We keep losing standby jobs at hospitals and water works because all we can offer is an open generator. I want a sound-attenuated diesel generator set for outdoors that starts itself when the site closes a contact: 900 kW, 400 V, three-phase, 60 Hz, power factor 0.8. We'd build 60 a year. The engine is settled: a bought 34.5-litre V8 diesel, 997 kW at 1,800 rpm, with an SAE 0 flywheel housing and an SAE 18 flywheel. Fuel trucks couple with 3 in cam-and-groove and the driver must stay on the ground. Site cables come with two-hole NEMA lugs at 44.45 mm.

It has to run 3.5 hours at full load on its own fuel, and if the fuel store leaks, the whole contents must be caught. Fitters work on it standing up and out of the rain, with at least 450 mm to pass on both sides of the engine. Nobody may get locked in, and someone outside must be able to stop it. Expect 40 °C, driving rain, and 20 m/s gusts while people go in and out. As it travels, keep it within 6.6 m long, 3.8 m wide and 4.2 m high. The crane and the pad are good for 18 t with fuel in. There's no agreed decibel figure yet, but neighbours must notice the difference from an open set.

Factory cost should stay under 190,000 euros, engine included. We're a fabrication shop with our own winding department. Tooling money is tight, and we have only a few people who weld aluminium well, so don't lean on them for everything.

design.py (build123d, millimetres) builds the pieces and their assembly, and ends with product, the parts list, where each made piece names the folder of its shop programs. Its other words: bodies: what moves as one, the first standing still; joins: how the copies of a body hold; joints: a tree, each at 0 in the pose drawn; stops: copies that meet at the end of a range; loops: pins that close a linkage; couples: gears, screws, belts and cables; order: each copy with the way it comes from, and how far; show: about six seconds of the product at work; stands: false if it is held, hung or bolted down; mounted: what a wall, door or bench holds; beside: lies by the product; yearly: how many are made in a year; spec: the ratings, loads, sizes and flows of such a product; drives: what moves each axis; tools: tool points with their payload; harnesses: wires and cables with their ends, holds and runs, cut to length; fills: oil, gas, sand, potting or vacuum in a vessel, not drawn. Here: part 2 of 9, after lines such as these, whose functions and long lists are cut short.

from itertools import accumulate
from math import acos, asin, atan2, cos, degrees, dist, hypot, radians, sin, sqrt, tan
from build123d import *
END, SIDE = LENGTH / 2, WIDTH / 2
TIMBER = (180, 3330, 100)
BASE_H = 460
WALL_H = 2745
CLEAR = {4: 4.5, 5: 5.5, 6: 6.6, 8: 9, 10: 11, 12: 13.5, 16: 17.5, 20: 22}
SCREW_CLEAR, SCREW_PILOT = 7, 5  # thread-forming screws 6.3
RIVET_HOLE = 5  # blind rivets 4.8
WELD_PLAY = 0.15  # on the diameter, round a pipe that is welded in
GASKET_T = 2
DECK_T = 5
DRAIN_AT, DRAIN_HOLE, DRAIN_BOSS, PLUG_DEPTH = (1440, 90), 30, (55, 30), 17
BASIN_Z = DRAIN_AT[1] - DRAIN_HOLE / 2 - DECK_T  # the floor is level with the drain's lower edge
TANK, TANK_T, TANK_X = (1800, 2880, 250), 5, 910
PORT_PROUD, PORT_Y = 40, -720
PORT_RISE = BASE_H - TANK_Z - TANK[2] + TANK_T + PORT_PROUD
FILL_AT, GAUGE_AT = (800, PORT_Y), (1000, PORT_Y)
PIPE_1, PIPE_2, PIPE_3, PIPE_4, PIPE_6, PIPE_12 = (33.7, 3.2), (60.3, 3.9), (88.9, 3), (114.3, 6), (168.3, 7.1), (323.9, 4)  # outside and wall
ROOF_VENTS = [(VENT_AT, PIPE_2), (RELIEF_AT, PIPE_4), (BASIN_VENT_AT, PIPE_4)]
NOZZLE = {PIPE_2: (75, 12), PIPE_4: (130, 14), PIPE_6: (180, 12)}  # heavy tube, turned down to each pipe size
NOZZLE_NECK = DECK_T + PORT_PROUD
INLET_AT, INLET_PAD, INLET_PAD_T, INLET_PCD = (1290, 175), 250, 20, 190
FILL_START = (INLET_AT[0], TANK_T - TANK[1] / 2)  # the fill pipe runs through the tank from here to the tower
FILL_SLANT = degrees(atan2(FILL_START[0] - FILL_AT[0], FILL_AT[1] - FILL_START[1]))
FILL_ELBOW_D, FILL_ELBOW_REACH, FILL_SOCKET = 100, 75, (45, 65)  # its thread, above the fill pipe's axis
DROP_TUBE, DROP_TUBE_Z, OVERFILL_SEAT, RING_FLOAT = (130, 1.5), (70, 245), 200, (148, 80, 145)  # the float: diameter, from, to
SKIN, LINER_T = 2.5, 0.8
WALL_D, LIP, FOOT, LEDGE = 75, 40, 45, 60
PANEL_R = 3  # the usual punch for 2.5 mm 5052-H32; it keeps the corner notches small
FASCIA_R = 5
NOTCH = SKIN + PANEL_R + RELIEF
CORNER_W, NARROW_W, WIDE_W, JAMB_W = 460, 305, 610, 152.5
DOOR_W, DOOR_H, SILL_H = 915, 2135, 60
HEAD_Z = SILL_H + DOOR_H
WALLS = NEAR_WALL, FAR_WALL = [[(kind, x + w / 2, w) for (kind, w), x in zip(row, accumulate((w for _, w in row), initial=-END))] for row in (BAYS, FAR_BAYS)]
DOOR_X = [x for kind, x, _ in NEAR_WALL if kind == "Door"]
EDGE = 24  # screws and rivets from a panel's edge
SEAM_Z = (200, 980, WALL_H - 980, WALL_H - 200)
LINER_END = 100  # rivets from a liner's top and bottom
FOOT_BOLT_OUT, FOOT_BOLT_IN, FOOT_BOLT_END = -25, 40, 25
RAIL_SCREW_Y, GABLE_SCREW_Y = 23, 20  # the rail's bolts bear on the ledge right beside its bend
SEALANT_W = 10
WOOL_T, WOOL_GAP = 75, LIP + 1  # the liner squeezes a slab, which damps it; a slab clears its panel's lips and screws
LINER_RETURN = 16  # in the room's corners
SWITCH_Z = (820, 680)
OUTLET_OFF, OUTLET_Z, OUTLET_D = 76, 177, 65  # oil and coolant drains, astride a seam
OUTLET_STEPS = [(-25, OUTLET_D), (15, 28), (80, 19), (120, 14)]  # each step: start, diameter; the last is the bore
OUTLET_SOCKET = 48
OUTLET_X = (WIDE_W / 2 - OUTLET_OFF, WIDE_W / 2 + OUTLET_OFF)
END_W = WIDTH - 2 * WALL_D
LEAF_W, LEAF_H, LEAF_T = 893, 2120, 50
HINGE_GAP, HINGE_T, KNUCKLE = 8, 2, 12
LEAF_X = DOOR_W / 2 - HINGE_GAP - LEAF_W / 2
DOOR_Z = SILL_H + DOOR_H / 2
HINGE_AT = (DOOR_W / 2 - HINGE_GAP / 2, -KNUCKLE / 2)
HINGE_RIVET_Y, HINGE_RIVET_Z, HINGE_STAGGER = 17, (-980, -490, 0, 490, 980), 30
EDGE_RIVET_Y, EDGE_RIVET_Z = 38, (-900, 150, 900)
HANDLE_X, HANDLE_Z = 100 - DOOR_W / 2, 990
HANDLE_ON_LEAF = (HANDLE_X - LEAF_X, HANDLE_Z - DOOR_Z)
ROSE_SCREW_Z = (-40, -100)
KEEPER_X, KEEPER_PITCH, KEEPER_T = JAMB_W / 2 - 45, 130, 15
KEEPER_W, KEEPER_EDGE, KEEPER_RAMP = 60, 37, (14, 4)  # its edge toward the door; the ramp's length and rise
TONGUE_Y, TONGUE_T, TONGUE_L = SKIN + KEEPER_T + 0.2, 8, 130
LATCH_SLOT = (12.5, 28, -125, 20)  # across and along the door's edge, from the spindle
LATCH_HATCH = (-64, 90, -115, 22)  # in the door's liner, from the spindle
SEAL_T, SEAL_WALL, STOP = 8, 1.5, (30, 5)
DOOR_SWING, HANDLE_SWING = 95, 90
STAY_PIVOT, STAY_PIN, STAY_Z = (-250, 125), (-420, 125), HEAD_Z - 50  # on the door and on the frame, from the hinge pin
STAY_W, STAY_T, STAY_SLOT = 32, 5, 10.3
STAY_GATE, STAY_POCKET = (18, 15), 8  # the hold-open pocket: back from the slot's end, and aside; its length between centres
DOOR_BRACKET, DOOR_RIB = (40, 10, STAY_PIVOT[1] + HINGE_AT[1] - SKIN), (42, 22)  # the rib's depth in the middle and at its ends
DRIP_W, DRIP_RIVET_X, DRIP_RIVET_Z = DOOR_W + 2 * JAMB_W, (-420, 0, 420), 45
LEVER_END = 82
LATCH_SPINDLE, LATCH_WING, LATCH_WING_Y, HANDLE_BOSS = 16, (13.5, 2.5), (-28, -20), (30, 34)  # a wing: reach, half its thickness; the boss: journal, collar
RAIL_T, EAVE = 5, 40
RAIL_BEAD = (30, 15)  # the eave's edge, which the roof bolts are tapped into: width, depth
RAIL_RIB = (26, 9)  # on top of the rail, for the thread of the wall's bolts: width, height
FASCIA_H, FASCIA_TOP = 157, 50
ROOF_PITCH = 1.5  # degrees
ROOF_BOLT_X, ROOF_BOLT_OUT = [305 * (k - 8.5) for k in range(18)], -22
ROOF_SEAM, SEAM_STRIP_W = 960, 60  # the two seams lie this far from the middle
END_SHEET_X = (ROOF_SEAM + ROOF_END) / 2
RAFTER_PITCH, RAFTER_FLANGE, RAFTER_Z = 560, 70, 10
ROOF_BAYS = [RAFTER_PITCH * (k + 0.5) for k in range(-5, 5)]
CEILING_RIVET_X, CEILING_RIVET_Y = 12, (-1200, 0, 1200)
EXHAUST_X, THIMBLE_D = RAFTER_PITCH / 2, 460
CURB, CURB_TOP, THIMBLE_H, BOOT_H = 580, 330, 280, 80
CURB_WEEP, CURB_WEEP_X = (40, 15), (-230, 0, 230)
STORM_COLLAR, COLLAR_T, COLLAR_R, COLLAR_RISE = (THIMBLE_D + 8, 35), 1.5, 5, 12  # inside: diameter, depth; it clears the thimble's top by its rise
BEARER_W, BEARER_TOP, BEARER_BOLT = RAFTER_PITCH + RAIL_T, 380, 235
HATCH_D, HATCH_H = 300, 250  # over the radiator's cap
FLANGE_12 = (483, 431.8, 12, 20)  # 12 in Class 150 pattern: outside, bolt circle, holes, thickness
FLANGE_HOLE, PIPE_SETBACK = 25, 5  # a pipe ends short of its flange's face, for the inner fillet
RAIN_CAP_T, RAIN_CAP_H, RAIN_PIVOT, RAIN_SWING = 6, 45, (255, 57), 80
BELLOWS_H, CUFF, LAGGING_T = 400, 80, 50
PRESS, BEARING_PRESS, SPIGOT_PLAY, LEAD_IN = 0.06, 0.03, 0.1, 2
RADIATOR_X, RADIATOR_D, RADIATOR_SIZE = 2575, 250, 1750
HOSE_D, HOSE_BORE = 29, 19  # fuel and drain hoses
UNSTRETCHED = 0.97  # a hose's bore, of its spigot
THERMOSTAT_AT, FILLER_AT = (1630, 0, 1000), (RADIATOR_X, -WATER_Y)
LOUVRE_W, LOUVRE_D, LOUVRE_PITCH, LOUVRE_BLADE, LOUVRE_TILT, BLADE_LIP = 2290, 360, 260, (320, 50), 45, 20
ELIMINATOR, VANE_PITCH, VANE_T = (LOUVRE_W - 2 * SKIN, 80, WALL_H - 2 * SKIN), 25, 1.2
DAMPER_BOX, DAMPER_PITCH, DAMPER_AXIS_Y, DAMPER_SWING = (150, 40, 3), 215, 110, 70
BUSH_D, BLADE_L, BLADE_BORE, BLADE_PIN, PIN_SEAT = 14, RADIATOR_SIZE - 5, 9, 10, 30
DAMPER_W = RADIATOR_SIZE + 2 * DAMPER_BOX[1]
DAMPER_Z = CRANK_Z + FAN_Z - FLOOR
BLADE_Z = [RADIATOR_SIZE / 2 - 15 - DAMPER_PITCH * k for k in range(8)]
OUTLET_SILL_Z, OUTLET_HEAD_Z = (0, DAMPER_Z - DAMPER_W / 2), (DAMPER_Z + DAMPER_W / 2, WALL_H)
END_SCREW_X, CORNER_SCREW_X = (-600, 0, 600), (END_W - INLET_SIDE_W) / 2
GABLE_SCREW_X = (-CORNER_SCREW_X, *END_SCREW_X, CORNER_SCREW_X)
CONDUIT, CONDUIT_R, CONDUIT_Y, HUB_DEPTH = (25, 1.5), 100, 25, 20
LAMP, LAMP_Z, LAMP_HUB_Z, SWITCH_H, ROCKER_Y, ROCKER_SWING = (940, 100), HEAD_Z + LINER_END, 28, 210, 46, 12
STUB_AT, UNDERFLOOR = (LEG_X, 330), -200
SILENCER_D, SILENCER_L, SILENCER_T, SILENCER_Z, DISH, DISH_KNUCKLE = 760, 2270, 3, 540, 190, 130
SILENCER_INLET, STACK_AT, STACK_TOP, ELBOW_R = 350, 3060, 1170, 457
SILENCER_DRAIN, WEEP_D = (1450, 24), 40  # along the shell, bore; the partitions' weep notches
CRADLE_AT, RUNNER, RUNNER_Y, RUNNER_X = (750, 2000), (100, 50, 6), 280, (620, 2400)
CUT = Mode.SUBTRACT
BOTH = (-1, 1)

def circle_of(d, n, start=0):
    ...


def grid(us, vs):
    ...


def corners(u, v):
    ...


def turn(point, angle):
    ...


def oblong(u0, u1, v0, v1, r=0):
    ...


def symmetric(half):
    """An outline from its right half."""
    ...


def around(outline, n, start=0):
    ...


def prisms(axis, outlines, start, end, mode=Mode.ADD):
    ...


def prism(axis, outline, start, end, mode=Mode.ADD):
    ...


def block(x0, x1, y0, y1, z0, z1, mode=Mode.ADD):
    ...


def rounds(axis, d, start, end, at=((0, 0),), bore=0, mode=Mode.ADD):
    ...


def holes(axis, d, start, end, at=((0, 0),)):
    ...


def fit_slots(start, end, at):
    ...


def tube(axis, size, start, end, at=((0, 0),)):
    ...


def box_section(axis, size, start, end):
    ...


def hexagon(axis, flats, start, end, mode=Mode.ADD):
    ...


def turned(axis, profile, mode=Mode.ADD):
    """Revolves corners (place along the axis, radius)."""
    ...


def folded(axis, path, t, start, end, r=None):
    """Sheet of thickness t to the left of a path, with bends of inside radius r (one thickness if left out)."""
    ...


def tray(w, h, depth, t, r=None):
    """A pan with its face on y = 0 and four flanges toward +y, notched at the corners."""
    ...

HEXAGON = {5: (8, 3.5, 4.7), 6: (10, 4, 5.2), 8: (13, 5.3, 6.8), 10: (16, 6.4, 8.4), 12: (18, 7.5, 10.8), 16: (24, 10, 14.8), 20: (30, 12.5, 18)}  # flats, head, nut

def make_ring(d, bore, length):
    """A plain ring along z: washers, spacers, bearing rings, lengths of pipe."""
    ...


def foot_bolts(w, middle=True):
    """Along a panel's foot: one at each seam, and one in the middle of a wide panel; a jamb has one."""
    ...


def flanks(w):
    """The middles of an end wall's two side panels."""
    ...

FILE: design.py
def make_fill_pipe():
    """Mitred, and welded over the hole in the tank's end."""
    d, slope = PIPE_3[0], tan(radians(FILL_SLANT))
    with BuildPart() as pipe:
        tube("X", PIPE_3, -d, dist(FILL_START, FILL_AT) - FILL_ELBOW_REACH)
        prism("Z", [(-d, -d), (-d * slope, -d), (d * slope, d), (-d, d)], -d, d, CUT)
    return pipe.part


def make_nozzle(size):
    """A port of the tank. The deck goes over its threaded neck with play and lies on its shoulder, which backs the seal weld."""
    with BuildPart() as nozzle:
        tube("Z", NOZZLE[size], 0, PORT_RISE)
        rounds("Z", NOZZLE[size][0] + 2, PORT_RISE - NOZZLE_NECK, PORT_RISE, bore=size[0], mode=CUT)
    return nozzle.part


def make_fill_elbow():
    """Welded to the fill pipe; its 3 in NPT socket looks up the fill tower."""
    bore, r = PIPE_3[0] - 2 * PIPE_3[1], FILL_ELBOW_D / 2
    with BuildPart() as elbow:
        rounds("Z", FILL_ELBOW_D, -r - 5, FILL_SOCKET[1])
        rounds("X", PIPE_3[0], -FILL_ELBOW_REACH, 0)
        holes("Z", bore + 2, -r, FILL_SOCKET[0])
        holes("Z", PIPE_3[0], *FILL_SOCKET)
        holes("X", bore, -FILL_ELBOW_REACH, 0)
    return elbow.part


def make_overfill_valve():
    """Open. The fuel rises in its stem to above the tank's lid, and falls in the drop tube to 145 over the floor; the ring float shuts it at 92%.

    It is unscrewed by its hexagon, and lifts out through the fill tower with float and tube.
    """
    (d, wall), (mouth, crown) = DROP_TUBE, DROP_TUBE_Z
    with BuildPart() as valve:
        rounds("Z", PIPE_3[0], FILL_SOCKET[0], OVERFILL_SEAT, bore=76)
        tube("Z", DROP_TUBE, mouth, crown)
        rounds("Z", d, crown - 4, crown)
        prisms("Z", around(oblong(PIPE_3[0] / 2 - 2, (d - wall) / 2, -2, 2), 3), OVERFILL_SEAT - 60, OVERFILL_SEAT)
        rounds("Z", *RING_FLOAT, bore=d - wall)
        hexagon("Z", 36, crown, crown + 20)
        holes("Z", 4, crown - 4, crown, [(50, 0)])  # it breaks the siphon to the side inlet
    return valve.part


def make_inlet_pad():
    with BuildPart() as pad:
        rounds("Z", INLET_PAD, 0, INLET_PAD_T, bore=PIPE_4[0] + WELD_PLAY)
        holes("Z", 12, 0, INLET_PAD_T, circle_of(INLET_PCD, 6))
    return pad.part


def make_inlet_gasket():
    with BuildPart() as gasket:
        rounds("Z", 220, 0, 2, bore=PIPE_4[0] + 2)
        holes("Z", CLEAR[12], 0, 2, circle_of(INLET_PCD, 6))
    return gasket.part


def make_fill_adaptor():
    """A flanged 3 in cam-and-groove adaptor with a poppet valve."""
    with BuildPart() as adaptor:
        turned("Z", [(0, 38), (0, 110), (12, 110), (12, 52, 6), (70, 52), (70, 45.75), (125, 45.75), (125, 38)])
        holes("Z", CLEAR[12], 0, 12, circle_of(INLET_PCD, 6))
    return adaptor.part


def make_dust_cap():
    with BuildPart() as cap:
        turned("Z", [(0, 45.75), (0, 56), (62, 56, 8), (62, 0), (50, 0), (50, 45.75)])
        for side in BOTH:
            block(side * 52, side * 76, -14, 14, 8, 36)
            prism("Y", [(side * 66, 20), (side * 78, 20), (side * 82, 95, 3), (side * 72, 95, 3)], -8, 8)
        rounds("X", 28, -4, 4, [(0, 70)], bore=12)
    return cap.part


def make_drain_boss():
    return make_ring(DRAIN_BOSS[0], PIPE_1[0], DRAIN_BOSS[1])  # 1 in NPT


def make_drain_plug(d, square):
    with BuildPart() as plug:
        rounds("Z", d, -PLUG_DEPTH, 6)
        prism("Z", oblong(-square / 2, square / 2, -square / 2, square / 2), 6, 24)
    return plug.part


def make_tank_fitting(size, d, height):
    """Screwed 20 deep over a pipe's end: fill cap, gauge head, vents."""
    with BuildPart() as fitting:
        hexagon("Z", size[0] + 12, -20, 10)
        turned("Z", [(10, 0), (10, d / 2), (height, d / 2, 6), (height, 0)])
        holes("Z", size[0], -20, 0)
    return fitting.part


SENSOR_SOCKET = (0, 50, 36)


def sensor_socket():
    """For a Deutsch DT plug."""
    _, y, z = SENSOR_SOCKET
    prism("Y", oblong(-11, 11, z - 11, z + 11, 3), 0, y)
    block(-5.7, 5.7, y - 14, y, z - 8.2, z + 8.2, CUT)
    block(-3, 3, y - 14, y - 4, z - 1, z + 1)


def make_level_gauge():
    head = make_tank_fitting(PIPE_2, 70, 60)
    with BuildPart() as gauge:
        add(head)
        sensor_socket()
    return gauge.part


def make_vent_coupling(size, d):
    with BuildPart() as coupling:
        rounds("Z", d, -20, 40, bore=size[0])
        rounds("Z", d, 0, 20, bore=size[0] - 2 * size[1])
    return coupling.part


def make_dip_tube():
    """A 2 in NPT head with a hose tail, and a tube that ends 25 above the tank's floor."""
    reach = PORT_RISE + TANK[2] - 2 * TANK_T - 25
    with BuildPart() as dip:
        hexagon("Z", 70, -20, 20)
        holes("Z", PIPE_2[0], -20, 0)
        rounds("Z", HOSE_BORE, -reach, 70)
        holes("Z", 15, -reach, 70)
    return dip.part


def make_leak_switch():
    reach = BASE_H + PORT_PROUD - BASIN_Z - DECK_T - 8
    with BuildPart() as switch:
        hexagon("Z", 70, -20, 10)
        rounds("Z", 60, 10, 60)
        holes("Z", PIPE_2[0], -20, 0)
        rounds("Z", 8, -reach, 0)
        rounds("Z", 24, 4 - reach, 34 - reach)
        sensor_socket()
    return switch.part


def make_timber():
    with BuildPart() as timber:
        Box(*TIMBER, align=(Align.CENTER, Align.CENTER, Align.MIN))
    return timber.part


# ================================================================ walls
# A panel's face lies on y = 0 with the room toward +y; heights count from the floor.
FULL, OVER_DOOR = (0, WALL_H), (HEAD_Z, WALL_H)


def rivet_rows(span):
    low, high = span[0] + LINER_END, span[1] - LINER_END
    return (low, (low + high) / 2, high) if span == FULL else (low, high)


def wall_pan(w, span, foot_out, lips=BOTH, middle_bolt=True):
    """An open-backed box: side flanges, with a return lip where something is fastened to them; a ledge on top; a foot turned out or in."""
    (z0, z1), half = span, w / 2
    left, right = ([(side * (half - LIP), WALL_D)] if side in lips else [] for side in BOTH)
    folded("Z", [*left, (-half, WALL_D), (-half, 0), (half, 0), (half, WALL_D), *right], SKIN, z0 + NOTCH, z1 - NOTCH, PANEL_R)
    foot = [(0, z0 + SKIN), (-FOOT, z0 + SKIN)] if foot_out else [(0, z0), (LEDGE + 10, z0)]
    folded("X", [(LEDGE, z1), (0, z1), *foot], SKIN, NOTCH - half, half - NOTCH, PANEL_R)
    if foot_out:
        fit_slots(0, SKIN, grid(foot_bolts(w, middle_bolt), [FOOT_BOLT_OUT]))


def seam_holes(w, side, d, span=FULL):
    holes("X", d, side * w / 2, side * (w / 2 - SKIN), [(EDGE, z) for z in SEAM_Z if span[0] < z < span[1]])


def lip_holes(w, sides, d, heights):
    holes("Y", d, WALL_D - SKIN, WALL_D, grid([side * (w / 2 - EDGE) for side in sides], heights))


def ledge_holes(xs, y):
    holes("Z", SCREW_PILOT, WALL_H - SKIN, WALL_H, grid(xs, [y]))


def rail_slot():
    fit_slots(WALL_H - SKIN, WALL_H, [(0, RAIL_SCREW_Y)])


def make_wall_panel(w, switch=False, drain=None):
    """Each panel is screwed through its right flange into its neighbour."""
    with BuildPart() as panel:
        wall_pan(w, FULL, True, BOTH if w == WIDE_W else [1], bool(drain))
        rail_slot()
        seam_holes(w, -1, SCREW_PILOT)
        seam_holes(w, 1, SCREW_CLEAR)
        if w == WIDE_W:
            lip_holes(w, BOTH, RIVET_HOLE, rivet_rows(FULL))
        if switch:
            holes("Y", CLEAR[6], 0, WALL_D, grid([w / 2 - EDGE], SWITCH_Z))
        if drain:
            holes("Y", OUTLET_D + WELD_PLAY, 0, SKIN, [(drain * (w / 2 - OUTLET_OFF), OUTLET_Z)])
    return panel.part


def make_corner_panel(side):
    """Its outer flange is the corner of the enclosure; the end wall is screwed to that lip."""
    with BuildPart() as panel:
        wall_pan(CORNER_W, FULL, True)
        rail_slot()
        seam_holes(CORNER_W, -side, SCREW_CLEAR if side < 0 else SCREW_PILOT)
        lip_holes(CORNER_W, [side], SCREW_PILOT, SEAM_Z)
        lip_holes(CORNER_W, [-side], RIVET_HOLE, rivet_rows(FULL))
    return panel.part


def make_latch_jamb():
    y0, y1, z0, z1 = LATCH_SLOT
    with BuildPart() as jamb:
        wall_pan(JAMB_W, FULL, True, [1])
        seam_holes(JAMB_W, -1, SCREW_PILOT)
        lip_holes(JAMB_W, [1], RIVET_HOLE, rivet_rows(FULL))
        prism("X", oblong(y0, y1, HANDLE_Z + z0, HANDLE_Z + z1, 2), JAMB_W / 2 - SKIN, JAMB_W / 2, CUT)
        holes("Y", CLEAR[8], 0, SKIN, grid([KEEPER_X], (HANDLE_Z, HANDLE_Z - KEEPER_PITCH)))
    return jamb.part


def make_hinge_jamb():
    with BuildPart() as jamb:
        wall_pan(JAMB_W, FULL, True, [-1])
        seam_holes(JAMB_W, 1, SCREW_CLEAR)
        lip_holes(JAMB_W, [-1], RIVET_HOLE, rivet_rows(FULL))
        holes("X", RIVET_HOLE, -JAMB_W / 2, SKIN - JAMB_W / 2, [(HINGE_RIVET_Y, DOOR_Z + z + HINGE_STAGGER) for z in HINGE_RIVET_Z])
    return jamb.part


def make_door_header():
    with BuildPart() as header:
        wall_pan(DOOR_W, OVER_DOOR, False)
        rail_slot()
        lip_holes(DOOR_W, BOTH, RIVET_HOLE, rivet_rows(OVER_DOOR))
        holes("Y", RIVET_HOLE, 0, SKIN, grid(DRIP_RIVET_X, [HEAD_Z + DRIP_RIVET_Z]))
    return header.part


def make_door_sill():
    """Its rear leg stands against the flat of the jambs."""
    back = WALL_D - SKIN - PANEL_R
    with BuildPart() as sill:
        folded("X", [(back, 0), (back, SILL_H), (0, SILL_H), (0, SKIN), (-FOOT, SKIN)], SKIN, -DOOR_W / 2, DOOR_W / 2, PANEL_R)
        fit_slots(0, SKIN, grid(foot_bolts(DOOR_W), [FOOT_BOLT_OUT]))
    return sill.part


def make_end_panel(w):
    """Beside the louvre or the damper; it is screwed outward on both sides."""
    with BuildPart() as panel:
        wall_pan(w, FULL, False)
        for side in BOTH:
            seam_holes(w, side, SCREW_CLEAR)
        lip_holes(w, BOTH, RIVET_HOLE, rivet_rows(FULL))
        ledge_holes({side * (CORNER_SCREW_X - flanks(w)[1]) for side in BOTH}, GABLE_SCREW_Y)
        fit_slots(0, SKIN, grid((-w / 4, w / 4), [FOOT_BOLT_IN]))
    return panel.part


def make_outlet_panel(span):
    """Under or over the damper."""
    with BuildPart() as panel:
        wall_pan(DAMPER_W, span, False)
        for side in BOTH:
            seam_holes(DAMPER_W, side, SCREW_PILOT, span)
        lip_holes(DAMPER_W, BOTH, RIVET_HOLE, rivet_rows(span))
        if span == OUTLET_SILL_Z:
            fit_slots(0, SKIN, grid(END_SCREW_X, [FOOT_BOLT_IN]))
        else:
            ledge_holes(END_SCREW_X, GABLE_SCREW_Y)
    return panel.part


def make_wall_wool(w, span=FULL, drain=None):
    with BuildPart() as slab:
        block(WOOL_GAP - w / 2, w / 2 - WOOL_GAP, SKIN, WALL_D, span[0] + (50 if span == OVER_DOOR else 12), span[1] - 20)
        if w == JAMB_W:
            block(0, w / 2, SKIN, 30, HANDLE_Z - KEEPER_PITCH - 30, HANDLE_Z + 30, CUT)
        if drain:
            holes("Y", OUTLET_D + 10, 0, WALL_D, [(drain * (w / 2 - OUTLET_OFF), OUTLET_Z)])
    return slab.part


def make_foot_sealant():
    """One gunned bead round the walls' feet and up the groove of every seam; it fills the panels' corner notches"""
    heel, r, strips, seams = LEDGE + 10, SKIN + PANEL_R, [], []
    groove = [(r - u, r - v) for a in range(14, 63, 12) for u, v in [turn((r / cos(radians(6)), 0), a)]]
    for spin, wall in zip((0, 180), WALLS):
        notches = [sorted((x + side * w / 2, x + side * (w / 2 - NOTCH))) for kind, x, w in wall if kind != "Door" for side in BOTH]
        strips += [(spin, oblong(-END, END, SKIN - SIDE, SKIN + SEALANT_W - SIDE)), *((spin, oblong(*notch, -SIDE, SEALANT_W - SIDE)) for notch in notches)]
        seams += [(spin, x + w / 2, -SIDE, symmetric(groove), -NOTCH, NOTCH) for kind, x, w in wall[:-1] if kind not in ("Latch", "Door")]
    for spin, start, seam in ((-90, LOUVRE_W / 2, (LOUVRE_W / 2, LOUVRE_W / 2 + NOTCH)), (90, 0, (DAMPER_W / 2 - NOTCH, DAMPER_W / 2 + NOTCH))):
        runs = [(start, END_W / 2, heel, heel + SEALANT_W), (*seam, 0, heel), (END_W / 2 - NOTCH, END_W / 2, 0, heel), (END_W / 2, SIDE - SKIN, 0, SEALANT_W)]
        strips += [(spin, oblong(side * x0, side * x1, y0 - END, y1 - END)) for x0, x1, y0, y1 in runs for side in BOTH]
        for side in BOTH:
            beside_frame = [(side * u, v) for u, v in ((0, groove[0][1]), *groove, (0, groove[-1][1]))]
            seams += [(spin, side * END_W / 2, -END, symmetric(groove), 0, -side * NOTCH), (spin, side * (seam[1] - NOTCH), -END, beside_frame, 0, side * NOTCH)]
    with BuildPart() as sealant:
        prisms("Z", [[turn(p, spin) for p in strip] for spin, strip in strips], 0, NOTCH)
        prisms("Z", [[turn((x + u, y + v), spin) for u, v in bead] for spin, x, y, bead, _, _ in seams], NOTCH, WALL_H - NOTCH)
        prisms("Z", [[turn(p, spin) for p in oblong(x + u0, x + u1, y, y + SEALANT_W)] for spin, x, y, _, u0, u1 in seams], WALL_H - NOTCH, WALL_H)
    return sealant.part


def make_liner(w, span):
    """Perforated sheet, 3 mm holes and a third open; the perforation is left off"""
    with BuildPart() as liner:
        block(1 - w / 2, w / 2 - 1, 0, LINER_T, span[0] + NOTCH, span[1] - NOTCH)
        holes("Y", RIVET_HOLE, 0, LINER_T, grid((EDGE - w / 2, w / 2 - EDGE), rivet_rows(span)))
    return liner.part


INNER_JAMB, OUTER_JAMB, ROOM_END = DOOR_X[1] - DOOR_W / 2, DOOR_X[1] + DOOR_W / 2, END - WALL_D - LINER_T
LINER_RUNS = {"Left": (-ROOM_END, -OUTER_JAMB), "Middle": (-INNER_JAMB, INNER_JAMB), "Right": (OUTER_JAMB, ROOM_END), "Far": (0, 2 * WIDE_W), "Far end": (2 * WIDE_W, ROOM_END)}
LINER_RIVET_X = [[side * x for side in BOTH for x in (*row, END - CORNER_W + EDGE)]
                 for row in ((WIDE_W / 2 - EDGE, INNER_JAMB - EDGE, OUTER_JAMB + EDGE), (EDGE, 2 * WIDE_W - EDGE, 2 * WIDE_W + EDGE))]
SWITCH_X = [x + w / 2 - EDGE for kind, x, w in NEAR_WALL if kind == "Switch"]


def make_side_liner(run):
    """One sheet over several panels, bonded along each of their lips; in a corner it turns onto the end wall's liner. The perforation is left off"""
    (x0, x1), far = LINER_RUNS[run], run.startswith("Far")
    start = [(0, LINER_RETURN), (0, 0)] if x0 == -ROOM_END else [(1, 0)]
    finish = [(x1 - x0, 0), (x1 - x0, LINER_RETURN)] if x1 == ROOM_END else [(x1 - x0 - 1, 0)]
    with BuildPart() as liner:
        folded("Z", start + finish, LINER_T, NOTCH, WALL_H - NOTCH, PANEL_R)
        holes("Y", RIVET_HOLE, 0, LINER_T, grid([x - x0 for x in LINER_RIVET_X[far] if x0 < x < x1], rivet_rows(FULL)))
        holes("Y", CLEAR[6], 0, LINER_T, grid([x - x0 for x in SWITCH_X if x0 < x < x1 and not far], SWITCH_Z))
        if run == "Middle":
            holes("Y", OUTLET_D + 5, 0, LINER_T, [(x - x0, OUTLET_Z) for x in OUTLET_X])
    return liner.part


def make_drain_outlet():
    """Welded through the skin: a 1 1/2 in socket outside, a hose tail inside."""
    (face, _), (tip, bore) = OUTLET_STEPS[0], OUTLET_STEPS[-1]
    with BuildPart() as outlet:
        for (start, d), (end, _) in zip(OUTLET_STEPS, OUTLET_STEPS[1:]):
            rounds("Y", d, start, end, bore=bore)
        holes("Y", OUTLET_SOCKET, face, 0)
    return outlet.part


def make_light_switch():
    half = SWITCH_H / 2
    with BuildPart() as switch:
        prism("Y", oblong(-38, 38, -half, half, 8), 0, 2 * CONDUIT_Y)
        block(-16, 16, ROCKER_Y - 10, 2 * CONDUIT_Y, -25, 25, CUT)
        rounds("X", 4, -16, 16, [(ROCKER_Y, 0)])
        holes("Y", 6, 0, 20, [(0, side * (SWITCH_Z[0] - SWITCH_Z[1]) / 2) for side in BOTH])
        for side in BOTH:
            holes("Z", CONDUIT[0], side * half, side * (half - HUB_DEPTH), [(0, CONDUIT_Y)])
    return switch.part


def make_light_rocker():
    with BuildPart() as rocker:
        prism("X", oblong(-5, 9, -23, 23, 3), -15.9, 15.9)
        holes("X", 4.1, -16, 16)
    return rocker.part


LAMP_SCREWS, LAMP_BASE = circle_of(DOOR_W - 2 * EDGE, 2), 6
RISER_AT = (SWITCH_X[0], WALL_D + LINER_T + CONDUIT_Y - SIDE)
SWITCH_TOP, SWITCH_FOOT = (sum(SWITCH_Z) / 2 + side * (SWITCH_H / 2 - HUB_DEPTH) for side in (1, -1))
LAMP_END = LAMP[0] / 2 - HUB_DEPTH
LAMP_CONDUIT_L, RISER_CONDUIT_L = DOOR_X[1] - DOOR_X[0] - 2 * LAMP_END, SWITCH_FOOT - PORT_PROUD + HUB_DEPTH
SWITCH_CONDUIT = [(0, 0, 0), *((x, 0, LAMP_Z - LAMP_HUB_Z - SWITCH_TOP) for x in (0, DOOR_X[0] - LAMP_END - SWITCH_X[0]))]
FLOOR_CONDUIT = [(x * dist(STUB_AT, RISER_AT), 0, z) for x, z in ((0, PORT_PROUD), (0, UNDERFLOOR), (1, UNDERFLOOR), (1, PORT_PROUD))]


def make_lamp():
    u, v = LAMP[0] / 2, LAMP[1] / 2
    with BuildPart() as lamp:
        prism("Y", oblong(-u, u, -v, v, 8), 0, 2 * CONDUIT_Y)
        prism("X", [(0, 5 - v), (90, 5 - v, 35), (90, v - 5, 35), (0, v - 5)], 70 - u, u - 70)
        holes("Y", 22, LAMP_BASE, 2 * CONDUIT_Y, LAMP_SCREWS)
        holes("Y", SCREW_CLEAR, 0, LAMP_BASE, LAMP_SCREWS)
        holes("X", CONDUIT[0], -u, HUB_DEPTH - u, [(CONDUIT_Y, side * LAMP_HUB_Z) for side in BOTH])
        holes("X", CONDUIT[0], u - HUB_DEPTH, u, [(CONDUIT_Y, LAMP_HUB_Z)])
    return lamp.part


def make_conduit_bush():
    """Pushed into the open end of the floor conduit, so that its edge doesn't cut the cable."""
    r = PIPE_1[0] / 2 - PIPE_1[1] + PRESS / 2
    with BuildPart() as bush:
        turned("Z", [(-15, r - 2), (-15, r - 0.5), (-12, r), (0, r), (0, r + 4), (5, r + 4, 2), (5, r - 2, 3)])
    return bush.part


def rail_screws(wall):
    return [x for _, x, w in wall if w > JAMB_W]


def make_top_rail(wall):
    """An extrusion; its bead sheds the rain clear of the wall, and is tapped so that the roof is bolted from above; the wall is bolted into its rib from below."""
    inner, low, top = RAIL_BEAD[0] - EAVE, RAIL_T - RAIL_BEAD[1], RAIL_T + RAIL_RIB[1]
    y0, y1 = (RAIL_SCREW_Y + side * RAIL_RIB[0] / 2 for side in BOTH)
    with BuildPart() as rail:
        prism("X", [(-EAVE, low, 1), (inner, low, 1), (-1, 0), (WALL_D, 0), (WALL_D, RAIL_T), (y1, RAIL_T), (y1, top, 1), (y0, top, 1), (y0, RAIL_T), (-EAVE, RAIL_T)], -END, END)
        holes("Z", 10, low, top, grid(ROOF_BOLT_X, [ROOF_BOLT_OUT]) + grid(rail_screws(wall), [RAIL_SCREW_Y]))
    return rail.part


def make_end_rail():
    with BuildPart() as rail:
        block(-END_W / 2, END_W / 2, 0, WALL_D, 0, RAIL_T)
        holes("Z", SCREW_CLEAR, 0, RAIL_T, grid(GABLE_SCREW_X, [GABLE_SCREW_Y]))
    return rail.part


# ================================================================ doors
def make_door_leaf():
    (x, z), (y0, y1, z0, z1), half = HANDLE_ON_LEAF, LATCH_SLOT, LEAF_W / 2
    with BuildPart() as leaf:
        tray(LEAF_W, LEAF_H, LEAF_T, SKIN)
        holes("Y", 18, 0, SKIN, [(x, z)])
        holes("Y", CLEAR[5], 0, SKIN, [(x, z + v) for v in ROSE_SCREW_Z])
        prism("X", oblong(y0, y1, z + z0, z + z1, 2), -half, SKIN - half, CUT)
        holes("X", RIVET_HOLE, half - SKIN, half, grid([HINGE_RIVET_Y], HINGE_RIVET_Z))
        holes("X", RIVET_HOLE, -half, half, grid([EDGE_RIVET_Y], EDGE_RIVET_Z))
    return leaf.part


STAY_ON_LEAF = (HINGE_AT[0] + STAY_PIVOT[0] - LEAF_X, STAY_Z - 5.5 - DOOR_Z)
HATCH_SCREWS = [(LATCH_HATCH[0] + 10, LATCH_HATCH[3] + 12), (LATCH_HATCH[1] - 10, LATCH_HATCH[2] - 12)]


def make_door_liner():
    """A perforated pan nested in the leaf, drawn from the room's side; the perforation is left off"""
    w, (x, z), (u, v), (u0, u1, v0, v1) = LEAF_W - 2 * SKIN, STAY_ON_LEAF, HANDLE_ON_LEAF, LATCH_HATCH
    with BuildPart() as liner:
        tray(w, LEAF_H - 2 * SKIN - 1, 22, LINER_T, PANEL_R)
        holes("X", RIVET_HOLE, -w / 2, w / 2, grid([LEAF_T - EDGE_RIVET_Y], EDGE_RIVET_Z))
        prism("Y", oblong(-u - u1, -u - u0, v + v0, v + v1, 4), 0, LINER_T, CUT)
        holes("Y", CLEAR[6], 0, LINER_T, [(-u - a, v + b) for a, b in HATCH_SCREWS])
        prism("Y", oblong(-x - 22, -x + 22, z - 7, z + 7, 1), 0, LINER_T, CUT)
    return liner.part


def make_latch_post():
    """Two are welded to the door's skin; the cover is screwed to them through the liner."""
    height = LEAF_T - SKIN - LINER_T
    with BuildPart() as post:
        block(-10, 10, -10, 10, 0, height)
        holes("Z", 6, height - 20, height)
    return post.part


def make_latch_cover():
    x0, x1, z0, z1 = LATCH_HATCH
    with BuildPart() as cover:
        prism("Y", oblong(x0 - 4, x1 + 4, z0 - 24, z1 + 24, 6), 0, SKIN)
        holes("Y", 26, 0, SKIN)
        holes("Y", CLEAR[6], 0, SKIN, HATCH_SCREWS)
    return cover.part


def make_door_wool():
    (x, z), top = HANDLE_ON_LEAF, STAY_ON_LEAF[1] - DOOR_BRACKET[1]
    with BuildPart() as slab:
        block(8 - LEAF_W / 2, LEAF_W / 2 - 8, SKIN, LEAF_T - LINER_T, 8 - LEAF_H / 2, top)
        block(-LEAF_W / 2, x + LATCH_HATCH[1] + 5, 0, LEAF_T, z - TONGUE_L - 15, z + LATCH_HATCH[3] + 24, CUT)
    return slab.part


def make_hinge_leaf(side, length, rivets):
    """Half of a continuous hinge, about its pin; the fixed half (side 1) carries the pin. Knuckles of about 100"""
    count = 2 * round(length / 200) + 1
    step = length / count
    with BuildPart() as leaf:
        block(side * (HINGE_GAP / 2 - HINGE_T), side * HINGE_GAP / 2, 0, KNUCKLE / 2 + 27, -length / 2, length / 2)
        rounds("Z", KNUCKLE, -length / 2, length / 2)
        with Locations(*[(0, 0, step * (k + 0.5) - length / 2) for k in range(side > 0, count, 2)]):
            Cylinder(KNUCKLE / 2 + 0.3, step + 0.2, mode=CUT)
        rounds("Z", 6 if side > 0 else 6.1, -length / 2, length / 2, mode=Mode.ADD if side > 0 else CUT)
        holes("X", RIVET_HOLE, -HINGE_GAP, HINGE_GAP, [(KNUCKLE / 2 + HINGE_RIVET_Y, z + HINGE_STAGGER * (side > 0)) for z in rivets])
    return leaf.part


def make_handle_rose():
    with BuildPart() as rose:
        prism("Y", oblong(-28, 28, -130, 30, 26), -12, 0)
        holes("Y", LATCH_SPINDLE + 0.1, -12, 0)
        holes("Y", HANDLE_BOSS[0] + 0.1, -12, -7)
        holes("Y", HANDLE_BOSS[1] + 0.2, -7.1, -4.9)
        holes("Y", 5, -10, 0, grid([0], ROSE_SCREW_Z))
    return rose.part


def make_door_handle():
    """A lever that hangs down when shut; the key locks it to the rose. It pushes the spindle's wings, and has a quarter turn of room ahead of them."""
    (reach, half), (y0, y1) = LATCH_WING, LATCH_WING_Y
    near, far = -half - 0.05, reach + 1
    with BuildPart() as handle:
        turned("Y", [(-12, 0), (-12, 22), (-52, 20, 5), (-52, 11), (-54, 11), (-54, 0)])
        prism("X", [(-30, 0), (-48, 0), (-56, -110, 200), (-52, -205, 5), (-39, -205, 5), (-40, -60, 60)], -13, 13)
        rounds("Y", HANDLE_BOSS[0], -12, -7)
        rounds("Y", HANDLE_BOSS[1], -7, -5)
        holes("Y", LATCH_SPINDLE + 0.1, y0 - 0.1, 0)
        prisms("Y", around([(near, near), (far, near), (far, far, far - 0.5), (near, far)], 2), y0 - 0.1, y1 + 0.1, CUT)
        block(-1, 1, -54, -50, -5, 5, CUT)
    return handle.part


def make_latch_spindle():
    """It carries the tongue and the inside lever, which turns it against its own spring while the outside handle stays locked"""
    reach, half = LATCH_WING
    with BuildPart() as spindle:
        rounds("Y", LATCH_SPINDLE, LATCH_WING_Y[0], TONGUE_Y)
        block(-reach, reach, *LATCH_WING_Y, -half, half)
        block(-5, 5, TONGUE_Y, LEVER_END - 2, -5, 5)
        holes("Y", 6, LEVER_END - 22, LEVER_END)
    return spindle.part


def make_latch_tongue():
    with BuildPart() as tongue:
        prism("Y", oblong(-TONGUE_L, 15, -15, 15, 10), 0, TONGUE_T)
        block(-5.1, 5.1, 0, TONGUE_T, -5.1, 5.1, CUT)
    return tongue.part

def make_inside_lever():
    with BuildPart() as lever:
        rounds("Y", 24, TONGUE_Y + TONGUE_T, LEVER_END)
        prism("X", [(68, 0), (80, 0), (102, -45, 20), (102, -150, 4), (90, -150, 4), (90, -48, 20)], -10, 10)
        block(-5.05, 5.05, 0, LEVER_END - 1.5, -5.05, 5.05, CUT)
        holes("Y", CLEAR[6], 0, LEVER_END)
        holes("Y", 16, LEVER_END, 100)
    return lever.part


def keeper_section():
    length, rise = KEEPER_RAMP
    return [(KEEPER_EDGE - KEEPER_W, 0), (KEEPER_EDGE, 0), (KEEPER_EDGE, KEEPER_T - rise), (KEEPER_EDGE - length, KEEPER_T), (KEEPER_EDGE - KEEPER_W, KEEPER_T)]


def make_keeper():
    """The tongue climbs its ramp, and draws the door onto the seal."""
    with BuildPart() as keeper:
        prism("Z", keeper_section(), -KEEPER_PITCH - 20, 20)
        holes("Y", 8, 0, KEEPER_T, [(0, 0), (0, -KEEPER_PITCH)])
    return keeper.part


def make_door_stop(length):
    with BuildPart() as stop:
        block(-STOP[0] / 2, STOP[0] / 2, 0, STOP[1], -length / 2, length / 2)
    return stop.part


def make_frame_seal(w, h, band, depth, wall=0):
    """Sponge strip, or with a wall a folded lip that opens outward; its corners vulcanised, as squeezed."""
    with BuildPart() as seal:
        block(-w / 2, w / 2, 0, depth, -h / 2, h / 2)
        if wall:
            root = band - wall
            block(-w / 2, w / 2, wall, depth - wall, -h / 2, h / 2, CUT)
            block(root - w / 2, w / 2 - root, 0, depth, root - h / 2, h / 2 - root)
        block(band - w / 2, w / 2 - band, 0, depth, band - h / 2, h / 2 - band, CUT)
    return seal.part


def make_stay_arm():
    """The frame's pin meets the slot's end at full swing. Pushed aside there, the arm takes the pin through a gate into a T-shaped pocket.

    That locks the door open: a gust from either side only seats the pin in one end of the pocket.
    """
    near, far = hypot(*STAY_PIN) - hypot(*STAY_PIVOT) - 5, dist(STAY_PIN, turn(STAY_PIVOT, DOOR_SWING))
    gate, aside = far - STAY_GATE[0], -STAY_GATE[1]
    with BuildPart() as arm:
        with BuildSketch():
            with Locations((far / 2, 0)):
                SlotCenterToCenter(far, STAY_W)
            with Locations((gate, aside)):
                SlotCenterToCenter(STAY_POCKET, STAY_W)
                SlotCenterToCenter(STAY_POCKET, STAY_SLOT, mode=CUT)
            with Locations(((near + far) / 2, 0)):
                SlotCenterToCenter(far - near, STAY_SLOT, mode=CUT)
            with Locations((gate, aside / 2)):
                Rectangle(STAY_SLOT, -aside, mode=CUT)
            Circle(STAY_SLOT / 2, mode=CUT)
        extrude(amount=STAY_T)
    return arm.part


def make_stay_bracket(w, t, reach):
    """A bar welded on by its end, tapped for the stay's shoulder screw."""
    with BuildPart() as bracket:
        block(-w / 2, w / 2, -reach, 15, 0, t)
        holes("Z", 8, 0, t)
    return bracket.part


def make_door_bracket():
    """The stay's arm grows from a rib that is welded across the leaf, to its skin and both its side flanges."""
    (w, t, reach), (deep, shallow) = DOOR_BRACKET, DOOR_RIB
    left, right = ([(side * (LEAF_W / 2 - SKIN - u) - STAY_ON_LEAF[0], v - reach) for u, v in ((4, 0), (0, 4), (0, shallow), (40, deep))]
                   + [(side * w / 2, deep - reach, 4), (side * w / 2, 15, 8)] for side in BOTH)
    with BuildPart() as bracket:
        prism("Z", right + left[::-1], 0, t)
        holes("Z", 8, 0, t)
    return bracket.part


def make_drip_strip():
    with BuildPart() as strip:
        folded("X", [(-45, 0), (-45, 14), (0, 30), (0, 58)], HINGE_T, -DRIP_W / 2, DRIP_W / 2)
        holes("Y", RIVET_HOLE, -HINGE_T, 0, grid(DRIP_RIVET_X, [DRIP_RIVET_Z]))
    return strip.part


# ================================================================ air inlet and outlet
def make_louvre_side():
    with BuildPart() as side:
        folded("Z", [(0, 0), (0, LOUVRE_D - SKIN), (LIP, LOUVRE_D - SKIN)], SKIN, -WALL_H / 2, WALL_H / 2, PANEL_R)
        holes("X", SCREW_PILOT, -SKIN, 0, [(EDGE, z - WALL_H / 2) for z in SEAM_Z])
    return side.part


def make_louvre_rail(d, y, upstand):
    """Sill or head. The sill is a pan that is open outward, and sheds what the eliminator catches."""
    with BuildPart() as rail:
        folded("X", [(0, 0), (LOUVRE_D, 0), (LOUVRE_D, upstand)], SKIN, SKIN - LOUVRE_W / 2, LOUVRE_W / 2 - SKIN, PANEL_R)
        holes("Z", d, 0, SKIN, grid(END_SCREW_X, [y]))
    return rail.part


def make_louvre_blade():
    """Both edges are turned down round its wool, out of the air's way."""
    chord, depth = LOUVRE_BLADE
    with BuildPart() as blade:
        folded("X", [(chord, -BLADE_LIP), (chord, 0), (0, 0), (0, -depth)], 2, SKIN - LOUVRE_W / 2, LOUVRE_W / 2 - SKIN, 3)
    return blade.part


def make_blade_wool():
    with BuildPart() as slab:
        block(20 - LOUVRE_W / 2, LOUVRE_W / 2 - 20, 8, LOUVRE_BLADE[0] - 8, -LOUVRE_BLADE[1], -2)
    return slab.part


def make_eliminator():
    """Upright chevron vanes in a frame. The drops strike them, and run down behind their hooks into the sill; no bird passes between them."""
    (w, d, h), t, count = ELIMINATOR, VANE_T, int(ELIMINATOR[0] / VANE_PITCH) - 1
    crest = VANE_PITCH - t
    hook = [(crest - 1, d / 2 - 3), (crest + 2, d / 2 - 5), (crest - 4, d / 2 - 14), (crest - 3, d / 2 - 15), (crest + 4, d / 2 - 5)]
    vane = [(0, 0), (t, 0), (t, 5), *hook, (crest + t, d / 2), (t, d - 5), (t, d), (0, d), (0, d - 5), (crest, d / 2), (0, 5)]
    with BuildPart() as eliminator:
        prisms("Z", [[(u + VANE_PITCH * (k - count / 2), v) for u, v in vane] for k in range(count)], 0, h)
        for side in BOTH:
            prism("Z", [(side * (w / 2 - u), d - v) for u, v in ((0, 0), (18, 0), (18, 3), (3, 3), (3, d), (0, d))], 0, h)
        prisms("X", [oblong(d - 3, d, z, z + 30) for z in (20 + (h - 70) * k / 3 for k in range(4))], -w / 2, w / 2)
    return eliminator.part


def make_damper_side():
    depth, w, wall = DAMPER_BOX
    with BuildPart() as side:
        box_section("Z", (w, depth, wall), -DAMPER_W / 2, DAMPER_W / 2)
        holes("X", BUSH_D, -w / 2, w / 2, grid([DAMPER_AXIS_Y - depth / 2], BLADE_Z))
        holes("X", SCREW_PILOT, -w / 2, w / 2, [(EDGE - depth / 2, z - DAMPER_Z) for z in SEAM_Z[1:3]])
    return side.part


def make_damper_rail():
    with BuildPart() as rail:
        box_section("X", DAMPER_BOX, -RADIATOR_SIZE / 2, RADIATOR_SIZE / 2)
    return rail.part


def make_damper_stop():
    with BuildPart() as stop:
        block(-RADIATOR_SIZE / 2, RADIATOR_SIZE / 2, -10, 10, 0, 20)
    return stop.part


def make_damper_blade():
    """An extrusion that hangs from its bead; its tip lies on the next blade's bead."""
    half, tip = BLADE_L / 2, -DAMPER_PITCH - 1
    with BuildPart() as blade:
        prism("X", [(1.25, 0), (-1.25, 0), (-12.5, tip + 30), (-12.5, tip), (-10, tip), (-10, tip + 30)], -half, half)
        rounds("X", 20, -half, half)
        holes("X", BLADE_BORE, -half, half)
        for side in BOTH:
            holes("X", BLADE_PIN, side * half, side * (half - PIN_SEAT))
    return blade.part


def make_damper_bush():
    with BuildPart() as bush:
        rounds("Z", 20, 0, 2, bore=BLADE_PIN + 0.1)
        rounds("Z", BUSH_D, -10, 0, bore=BLADE_PIN + 0.1)
    return bush.part


# ================================================================ roof
def roof_line(y):
    """The underside of the roof sheets, above the top rail."""
    return FASCIA_H + (SIDE - abs(y)) * tan(radians(ROOF_PITCH))


def make_fascia(x0, x1):
    with BuildPart() as fascia:
        folded("X", [(FASCIA_TOP, roof_line(SIDE - FASCIA_TOP)), (0, FASCIA_H), (0, SKIN), (-EAVE, SKIN)], SKIN, 0, x1 - x0, FASCIA_R)
        fit_slots(0, SKIN, [(x - x0, ROOF_BOLT_OUT) for x in ROOF_BOLT_X if x0 < x < x1])
    return fascia.part


def make_splice_strap():
    with BuildPart() as strap:
        prism("Y", oblong(-35, 35, 12, FASCIA_H - 22, 3), -SKIN, 0)
    return strap.part


def peaked(y0, y1):
    """Trims a web to the roof's pitch, with notches for the fascias' top flanges."""
    inner = SIDE - FASCIA_TOP - 5
    prism("Y", symmetric([(SIDE, 0), (SIDE, FASCIA_H - 8), (inner, FASCIA_H - 8), (inner, roof_line(inner)), (0, roof_line(0))]), y0, y1, Mode.INTERSECT)


def make_gable():
    with BuildPart() as gable:
        folded("X", [(0, roof_line(0)), (0, SKIN), (-EAVE, SKIN)], SKIN, SKIN - SIDE, SIDE - SKIN, PANEL_R)
        peaked(-EAVE, SKIN)
        for side in BOTH:  # over the rails' ribs
            block(side * (SIDE - RAIL_SCREW_Y - RAIL_RIB[0] / 2 - 3), side * SIDE, -EAVE, SKIN, 0, RAFTER_Z, CUT)
        holes("Z", SCREW_CLEAR, 0, SKIN, grid(GABLE_SCREW_X, [GABLE_SCREW_Y - EAVE]))
    return gable.part


def make_rafter():
    half = RAFTER_FLANGE / 2
    with BuildPart() as rafter:
        folded("X", [(-half, roof_line(0)), (-half, RAFTER_Z), (half, RAFTER_Z)], SKIN, SKIN - SIDE, SIDE - SKIN, PANEL_R)
        peaked(-half, half)
        holes("Z", RIVET_HOLE, RAFTER_Z, RAFTER_Z + SKIN, grid(CEILING_RIVET_Y, (-CEILING_RIVET_X, CEILING_RIVET_X)))
    return rafter.part


def make_roof_lug():
    with BuildPart() as lug:
        prism("X", [(0, 10), (2 - EAVE, 10), (2 - EAVE, FASCIA_H - 10, 15), (0, FASCIA_H - 10)], -RAIL_T / 2, RAIL_T / 2)
        holes("X", 18, -RAIL_T, RAIL_T, [(1 - EAVE / 2, 110)])
    return lug.part


def exhaust_openings(x, z0, z1, play):
    holes("Z", THIMBLE_D + play, z0, z1, [(x, 0)])
    for (u, v), size in ROOF_VENTS:
        holes("Z", size[0] + 6, z0, z1, [(x + u - EXHAUST_X, v)])


def hatch_opening(origin, z0, z1, play):
    holes("Z", HATCH_D + play, z0, z1, [(FILLER_AT[0] - origin, FILLER_AT[1])])


def make_roof_sheet(exhaust=False, hatch=False):
    half = ROOF_SEAM if exhaust else END_SHEET_X - ROOF_SEAM
    with BuildPart() as sheet:
        folded("X", [(-SIDE, FASCIA_H - 18), (-SIDE, FASCIA_H), (0, roof_line(0)), (SIDE, FASCIA_H), (SIDE, FASCIA_H - 18)], SKIN, -half, half)
        if exhaust:
            exhaust_openings(EXHAUST_X, 0, CURB_TOP, WELD_PLAY)
        if hatch:
            hatch_opening(END_SHEET_X, 0, HATCH_H, WELD_PLAY)
    return sheet.part


def make_seam_strip():
    """It covers the butt of two roof sheets, and is welded tight all round."""
    eave = SIDE - 2 * SKIN
    with BuildPart() as strip:
        folded("X", [(-eave, roof_line(eave)), (0, roof_line(0)), (eave, roof_line(eave))], SKIN, -SEAM_STRIP_W / 2, SEAM_STRIP_W / 2)
    return strip.part


def make_hatch_cap():
    """A duct's end cap, drawn tight on the hatch by its toggle band."""
    r = HATCH_D / 2
    with BuildPart() as cap:
        turned("Z", [(0, 0), (0, r), (-35, r), (-35, r + 3), (-15, r + 3), (-15, r + 1.5), (1.5, r + 1.5, 1), (1.5, 0)])
        block(r + 2, r + 14, -30, 30, -33, -17)
    return cap.part


def make_roof_wool(exhaust=False, hatch=False):
    half = (RAFTER_PITCH - RAFTER_FLANGE) / 2
    with BuildPart() as slab:
        block(-half, half, -END_W / 2, END_W / 2, 0, 100)
        if exhaust:
            exhaust_openings(0, 0, 100, 4)
        if hatch:
            hatch_opening(ROOF_BAYS[-1], 0, 100, 4)
    return slab.part


CEILING_RIVETS = grid((CEILING_RIVET_X - RAFTER_PITCH, CEILING_RIVET_X, RAFTER_PITCH - CEILING_RIVET_X), CEILING_RIVET_Y)


def make_ceiling_liner(exhaust=False, hatch=False):
    """The perforation is left off"""
    with BuildPart() as liner:
        block(1 - RAFTER_PITCH, RAFTER_PITCH - 1, -END_W / 2, END_W / 2, 0, LINER_T)
        holes("Z", RIVET_HOLE, 0, LINER_T, CEILING_RIVETS)
        if exhaust:
            exhaust_openings(EXHAUST_X, 0, LINER_T, 4)
        if hatch:
            hatch_opening(ROOF_BAYS[-1] - RAFTER_PITCH / 2, 0, LINER_T, 4)
    return liner.part


def make_curb_half():
    """A side and an end of the upstand round the exhaust; the end straddles the ridge, and the rain leaves by notches in the side."""
    half, (w, h) = CURB / 2, CURB_WEEP
    foot = roof_line(half - NOTCH)
    with BuildPart() as curb:
        folded("Z", [(-half, -half), (half, -half), (half, half - SKIN)], SKIN, foot, CURB_TOP)
        prism("X", symmetric([(half - NOTCH, foot), (0, roof_line(0))]), half - SKIN, half, CUT)
        prisms("Y", [oblong(x - w / 2, x + w / 2, foot - h, foot + h, 5) for x in CURB_WEEP_X], -half, SKIN - half, CUT)
    return curb.part


def make_storm_collar():
    """Welded round the riser; its skirt laps the thimble, sheds the rain outside it and keeps the riser upright in transit."""
    r, depth, bore = STORM_COLLAR[0] / 2, STORM_COLLAR[1], (PIPE_12[0] + WELD_PLAY) / 2
    with BuildPart() as collar:
        turned("Z", [(0, bore), (0, r, COLLAR_R), (depth, r), (depth, r + COLLAR_T), (-COLLAR_T, r + COLLAR_T, COLLAR_R + COLLAR_T), (-COLLAR_T, bore)])
    return collar.part


def make_vent_boot(size):
    """A stepped rubber cone, about its collar; its foot is sealed to the roof."""
    r = UNSTRETCHED * size[0] / 2
    steps = [p for k in range(4) for p in ((-18 * k - 8, r + 3 + 6 * k), (-18 * k - 12, r + 9 + 6 * k))]
    with BuildPart() as boot:
        turned("Z", [(6, r), (6, r + 3), *steps, (3 - BOOT_H, r + 27), (3 - BOOT_H, r + 45), (-BOOT_H, r + 45), (-BOOT_H, r + 22), (-8, r)])
    return boot.part


def make_roof_bearer():
    """The silencer's runners are bolted to two of these on site."""
    half, leg = RUNNER_Y + 80, BEARER_W / 2
    with BuildPart() as bearer:
        folded("Y", [(leg, FASCIA_H), (leg, BEARER_TOP), (-leg, BEARER_TOP), (-leg, FASCIA_H)], RAIL_T, -half, half, 8)
        prism("X", symmetric([(half, 0), (half, roof_line(half)), (0, roof_line(0))]), -leg, leg, CUT)
        holes("Z", CLEAR[16], BEARER_TOP - RAIL_T, BEARER_TOP, corners(BEARER_BOLT, RUNNER_Y))
    return bearer.part


# ================================================================ exhaust and silencer
def make_exhaust_flange(hole=FLANGE_HOLE):
    """The riser's is tapped M20: the flashing hides its underside, so the silencer is bolted on from above."""
    d, pcd, n, t = FLANGE_12
    with BuildPart() as flange:
        rounds("Z", d, 0, t, bore=PIPE_12[0] + WELD_PLAY)
        holes("Z", hole, 0, t, circle_of(pcd, n, 15))
    return flange.part


def make_exhaust_gasket():
    d, pcd, n, _ = FLANGE_12
    with BuildPart() as gasket:
        rounds("Z", d, 0, GASKET_T, bore=PIPE_12[0])
        holes("Z", FLANGE_HOLE, 0, GASKET_T, circle_of(pcd, n, 15))
    return gasket.part


RAIN_CAP_BOLTS = circle_of(FLANGE_12[1], 3, 15)


def make_rain_cap():
    """It keeps the rain out of the riser while the silencer is off; on site it moves to the stack's flange"""
    y, z = RAIN_PIVOT
    with BuildPart() as cap:
        rounds("Z", FLANGE_12[0], 0, RAIN_CAP_T, bore=PIPE_12[0] - 4)
        tube("Z", (PIPE_12[0], 2), 0, RAIN_CAP_H)
        for side in BOTH:
            prism("X", [(PIPE_12[0] / 2 - 1.5, 10), (y + 10, 22), (y + 10, z + 10, 8), (y - 10, z + 10, 8), (y - 10, 40), (PIPE_12[0] / 2 - 1.5, 40)], side * 10.1, side * 14)
        rounds("X", 8, -14, 14, [RAIN_PIVOT])
        holes("Z", CLEAR[20], 0, RAIN_CAP_T, RAIN_CAP_BOLTS)
    return cap.part


def make_rain_flap():
    """The exhaust lifts it; its tail takes off part of its weight"""
    (y, z), top = RAIN_PIVOT, RAIN_CAP_H + 1.5
    with BuildPart() as flap:
        rounds("Z", PIPE_12[0] + 16, RAIN_CAP_H, top)
        prism("X", [(100, top), (y + 85, top), (y + 85, z + 40, 5), (y + 50, z + 40, 5), (y + 30, z + 10), (y - 20, z + 10)], -10, 10)
        holes("X", 8.2, -10, 10, [RAIN_PIVOT])
    return flap.part


def make_exhaust_bellows():
    """Flanged below, with a slit cuff and band clamp above."""
    (d, pcd, n, t), r = FLANGE_12, PIPE_12[0] / 2
    folds = [p for k in range(8) for p in ((70 + 28 * k, r + 2), (78 + 28 * k, r + 24), (86 + 28 * k, r + 24), (94 + 28 * k, r + 2))]
    band = [(BELLOWS_H - 55, r + 2), (BELLOWS_H - 55, r + 5), (BELLOWS_H - 15, r + 5), (BELLOWS_H - 15, r + 2)]
    with BuildPart() as bellows:
        turned("Z", [(0, r - 4), (0, d / 2), (t, d / 2), (t, r + 2), *folds, *band, (BELLOWS_H, r + 2), (BELLOWS_H, r), (BELLOWS_H - CUFF, r), (BELLOWS_H - CUFF, r - 4)])
        holes("Z", CLEAR[20], 0, t, circle_of(pcd, n, 15))
    return bellows.part


JACKET_FOOT = FLANGE_12[3] + HEXAGON[20][1]  # the bellows' jacket stands on the bolts' heads


def make_exhaust_jacket(bore, length):
    """A quilted mat, drawn tight round the pipe by its two steel bands."""
    d = bore + 2 * LAGGING_T
    with BuildPart() as jacket:
        turned("Z", [(0, bore / 2), (0, d / 2 - 12), (12, d / 2), (length - 12, d / 2), (length, d / 2 - 12), (length, bore / 2)])
        for z in (50, length - 70):
            rounds("Z", d + 2, z, z + 20, bore=d - 2)
    return jacket.part


def make_silencer_shell():
    with BuildPart() as shell:
        tube("X", (SILENCER_D, SILENCER_T), 0, SILENCER_L)
        holes("Z", PIPE_12[0] + WELD_PLAY, -SILENCER_D, 0, [(SILENCER_INLET, 0)])
        holes("Z", SILENCER_DRAIN[1], -SILENCER_D, 0, [(SILENCER_DRAIN[0], 0)])
    return shell.part
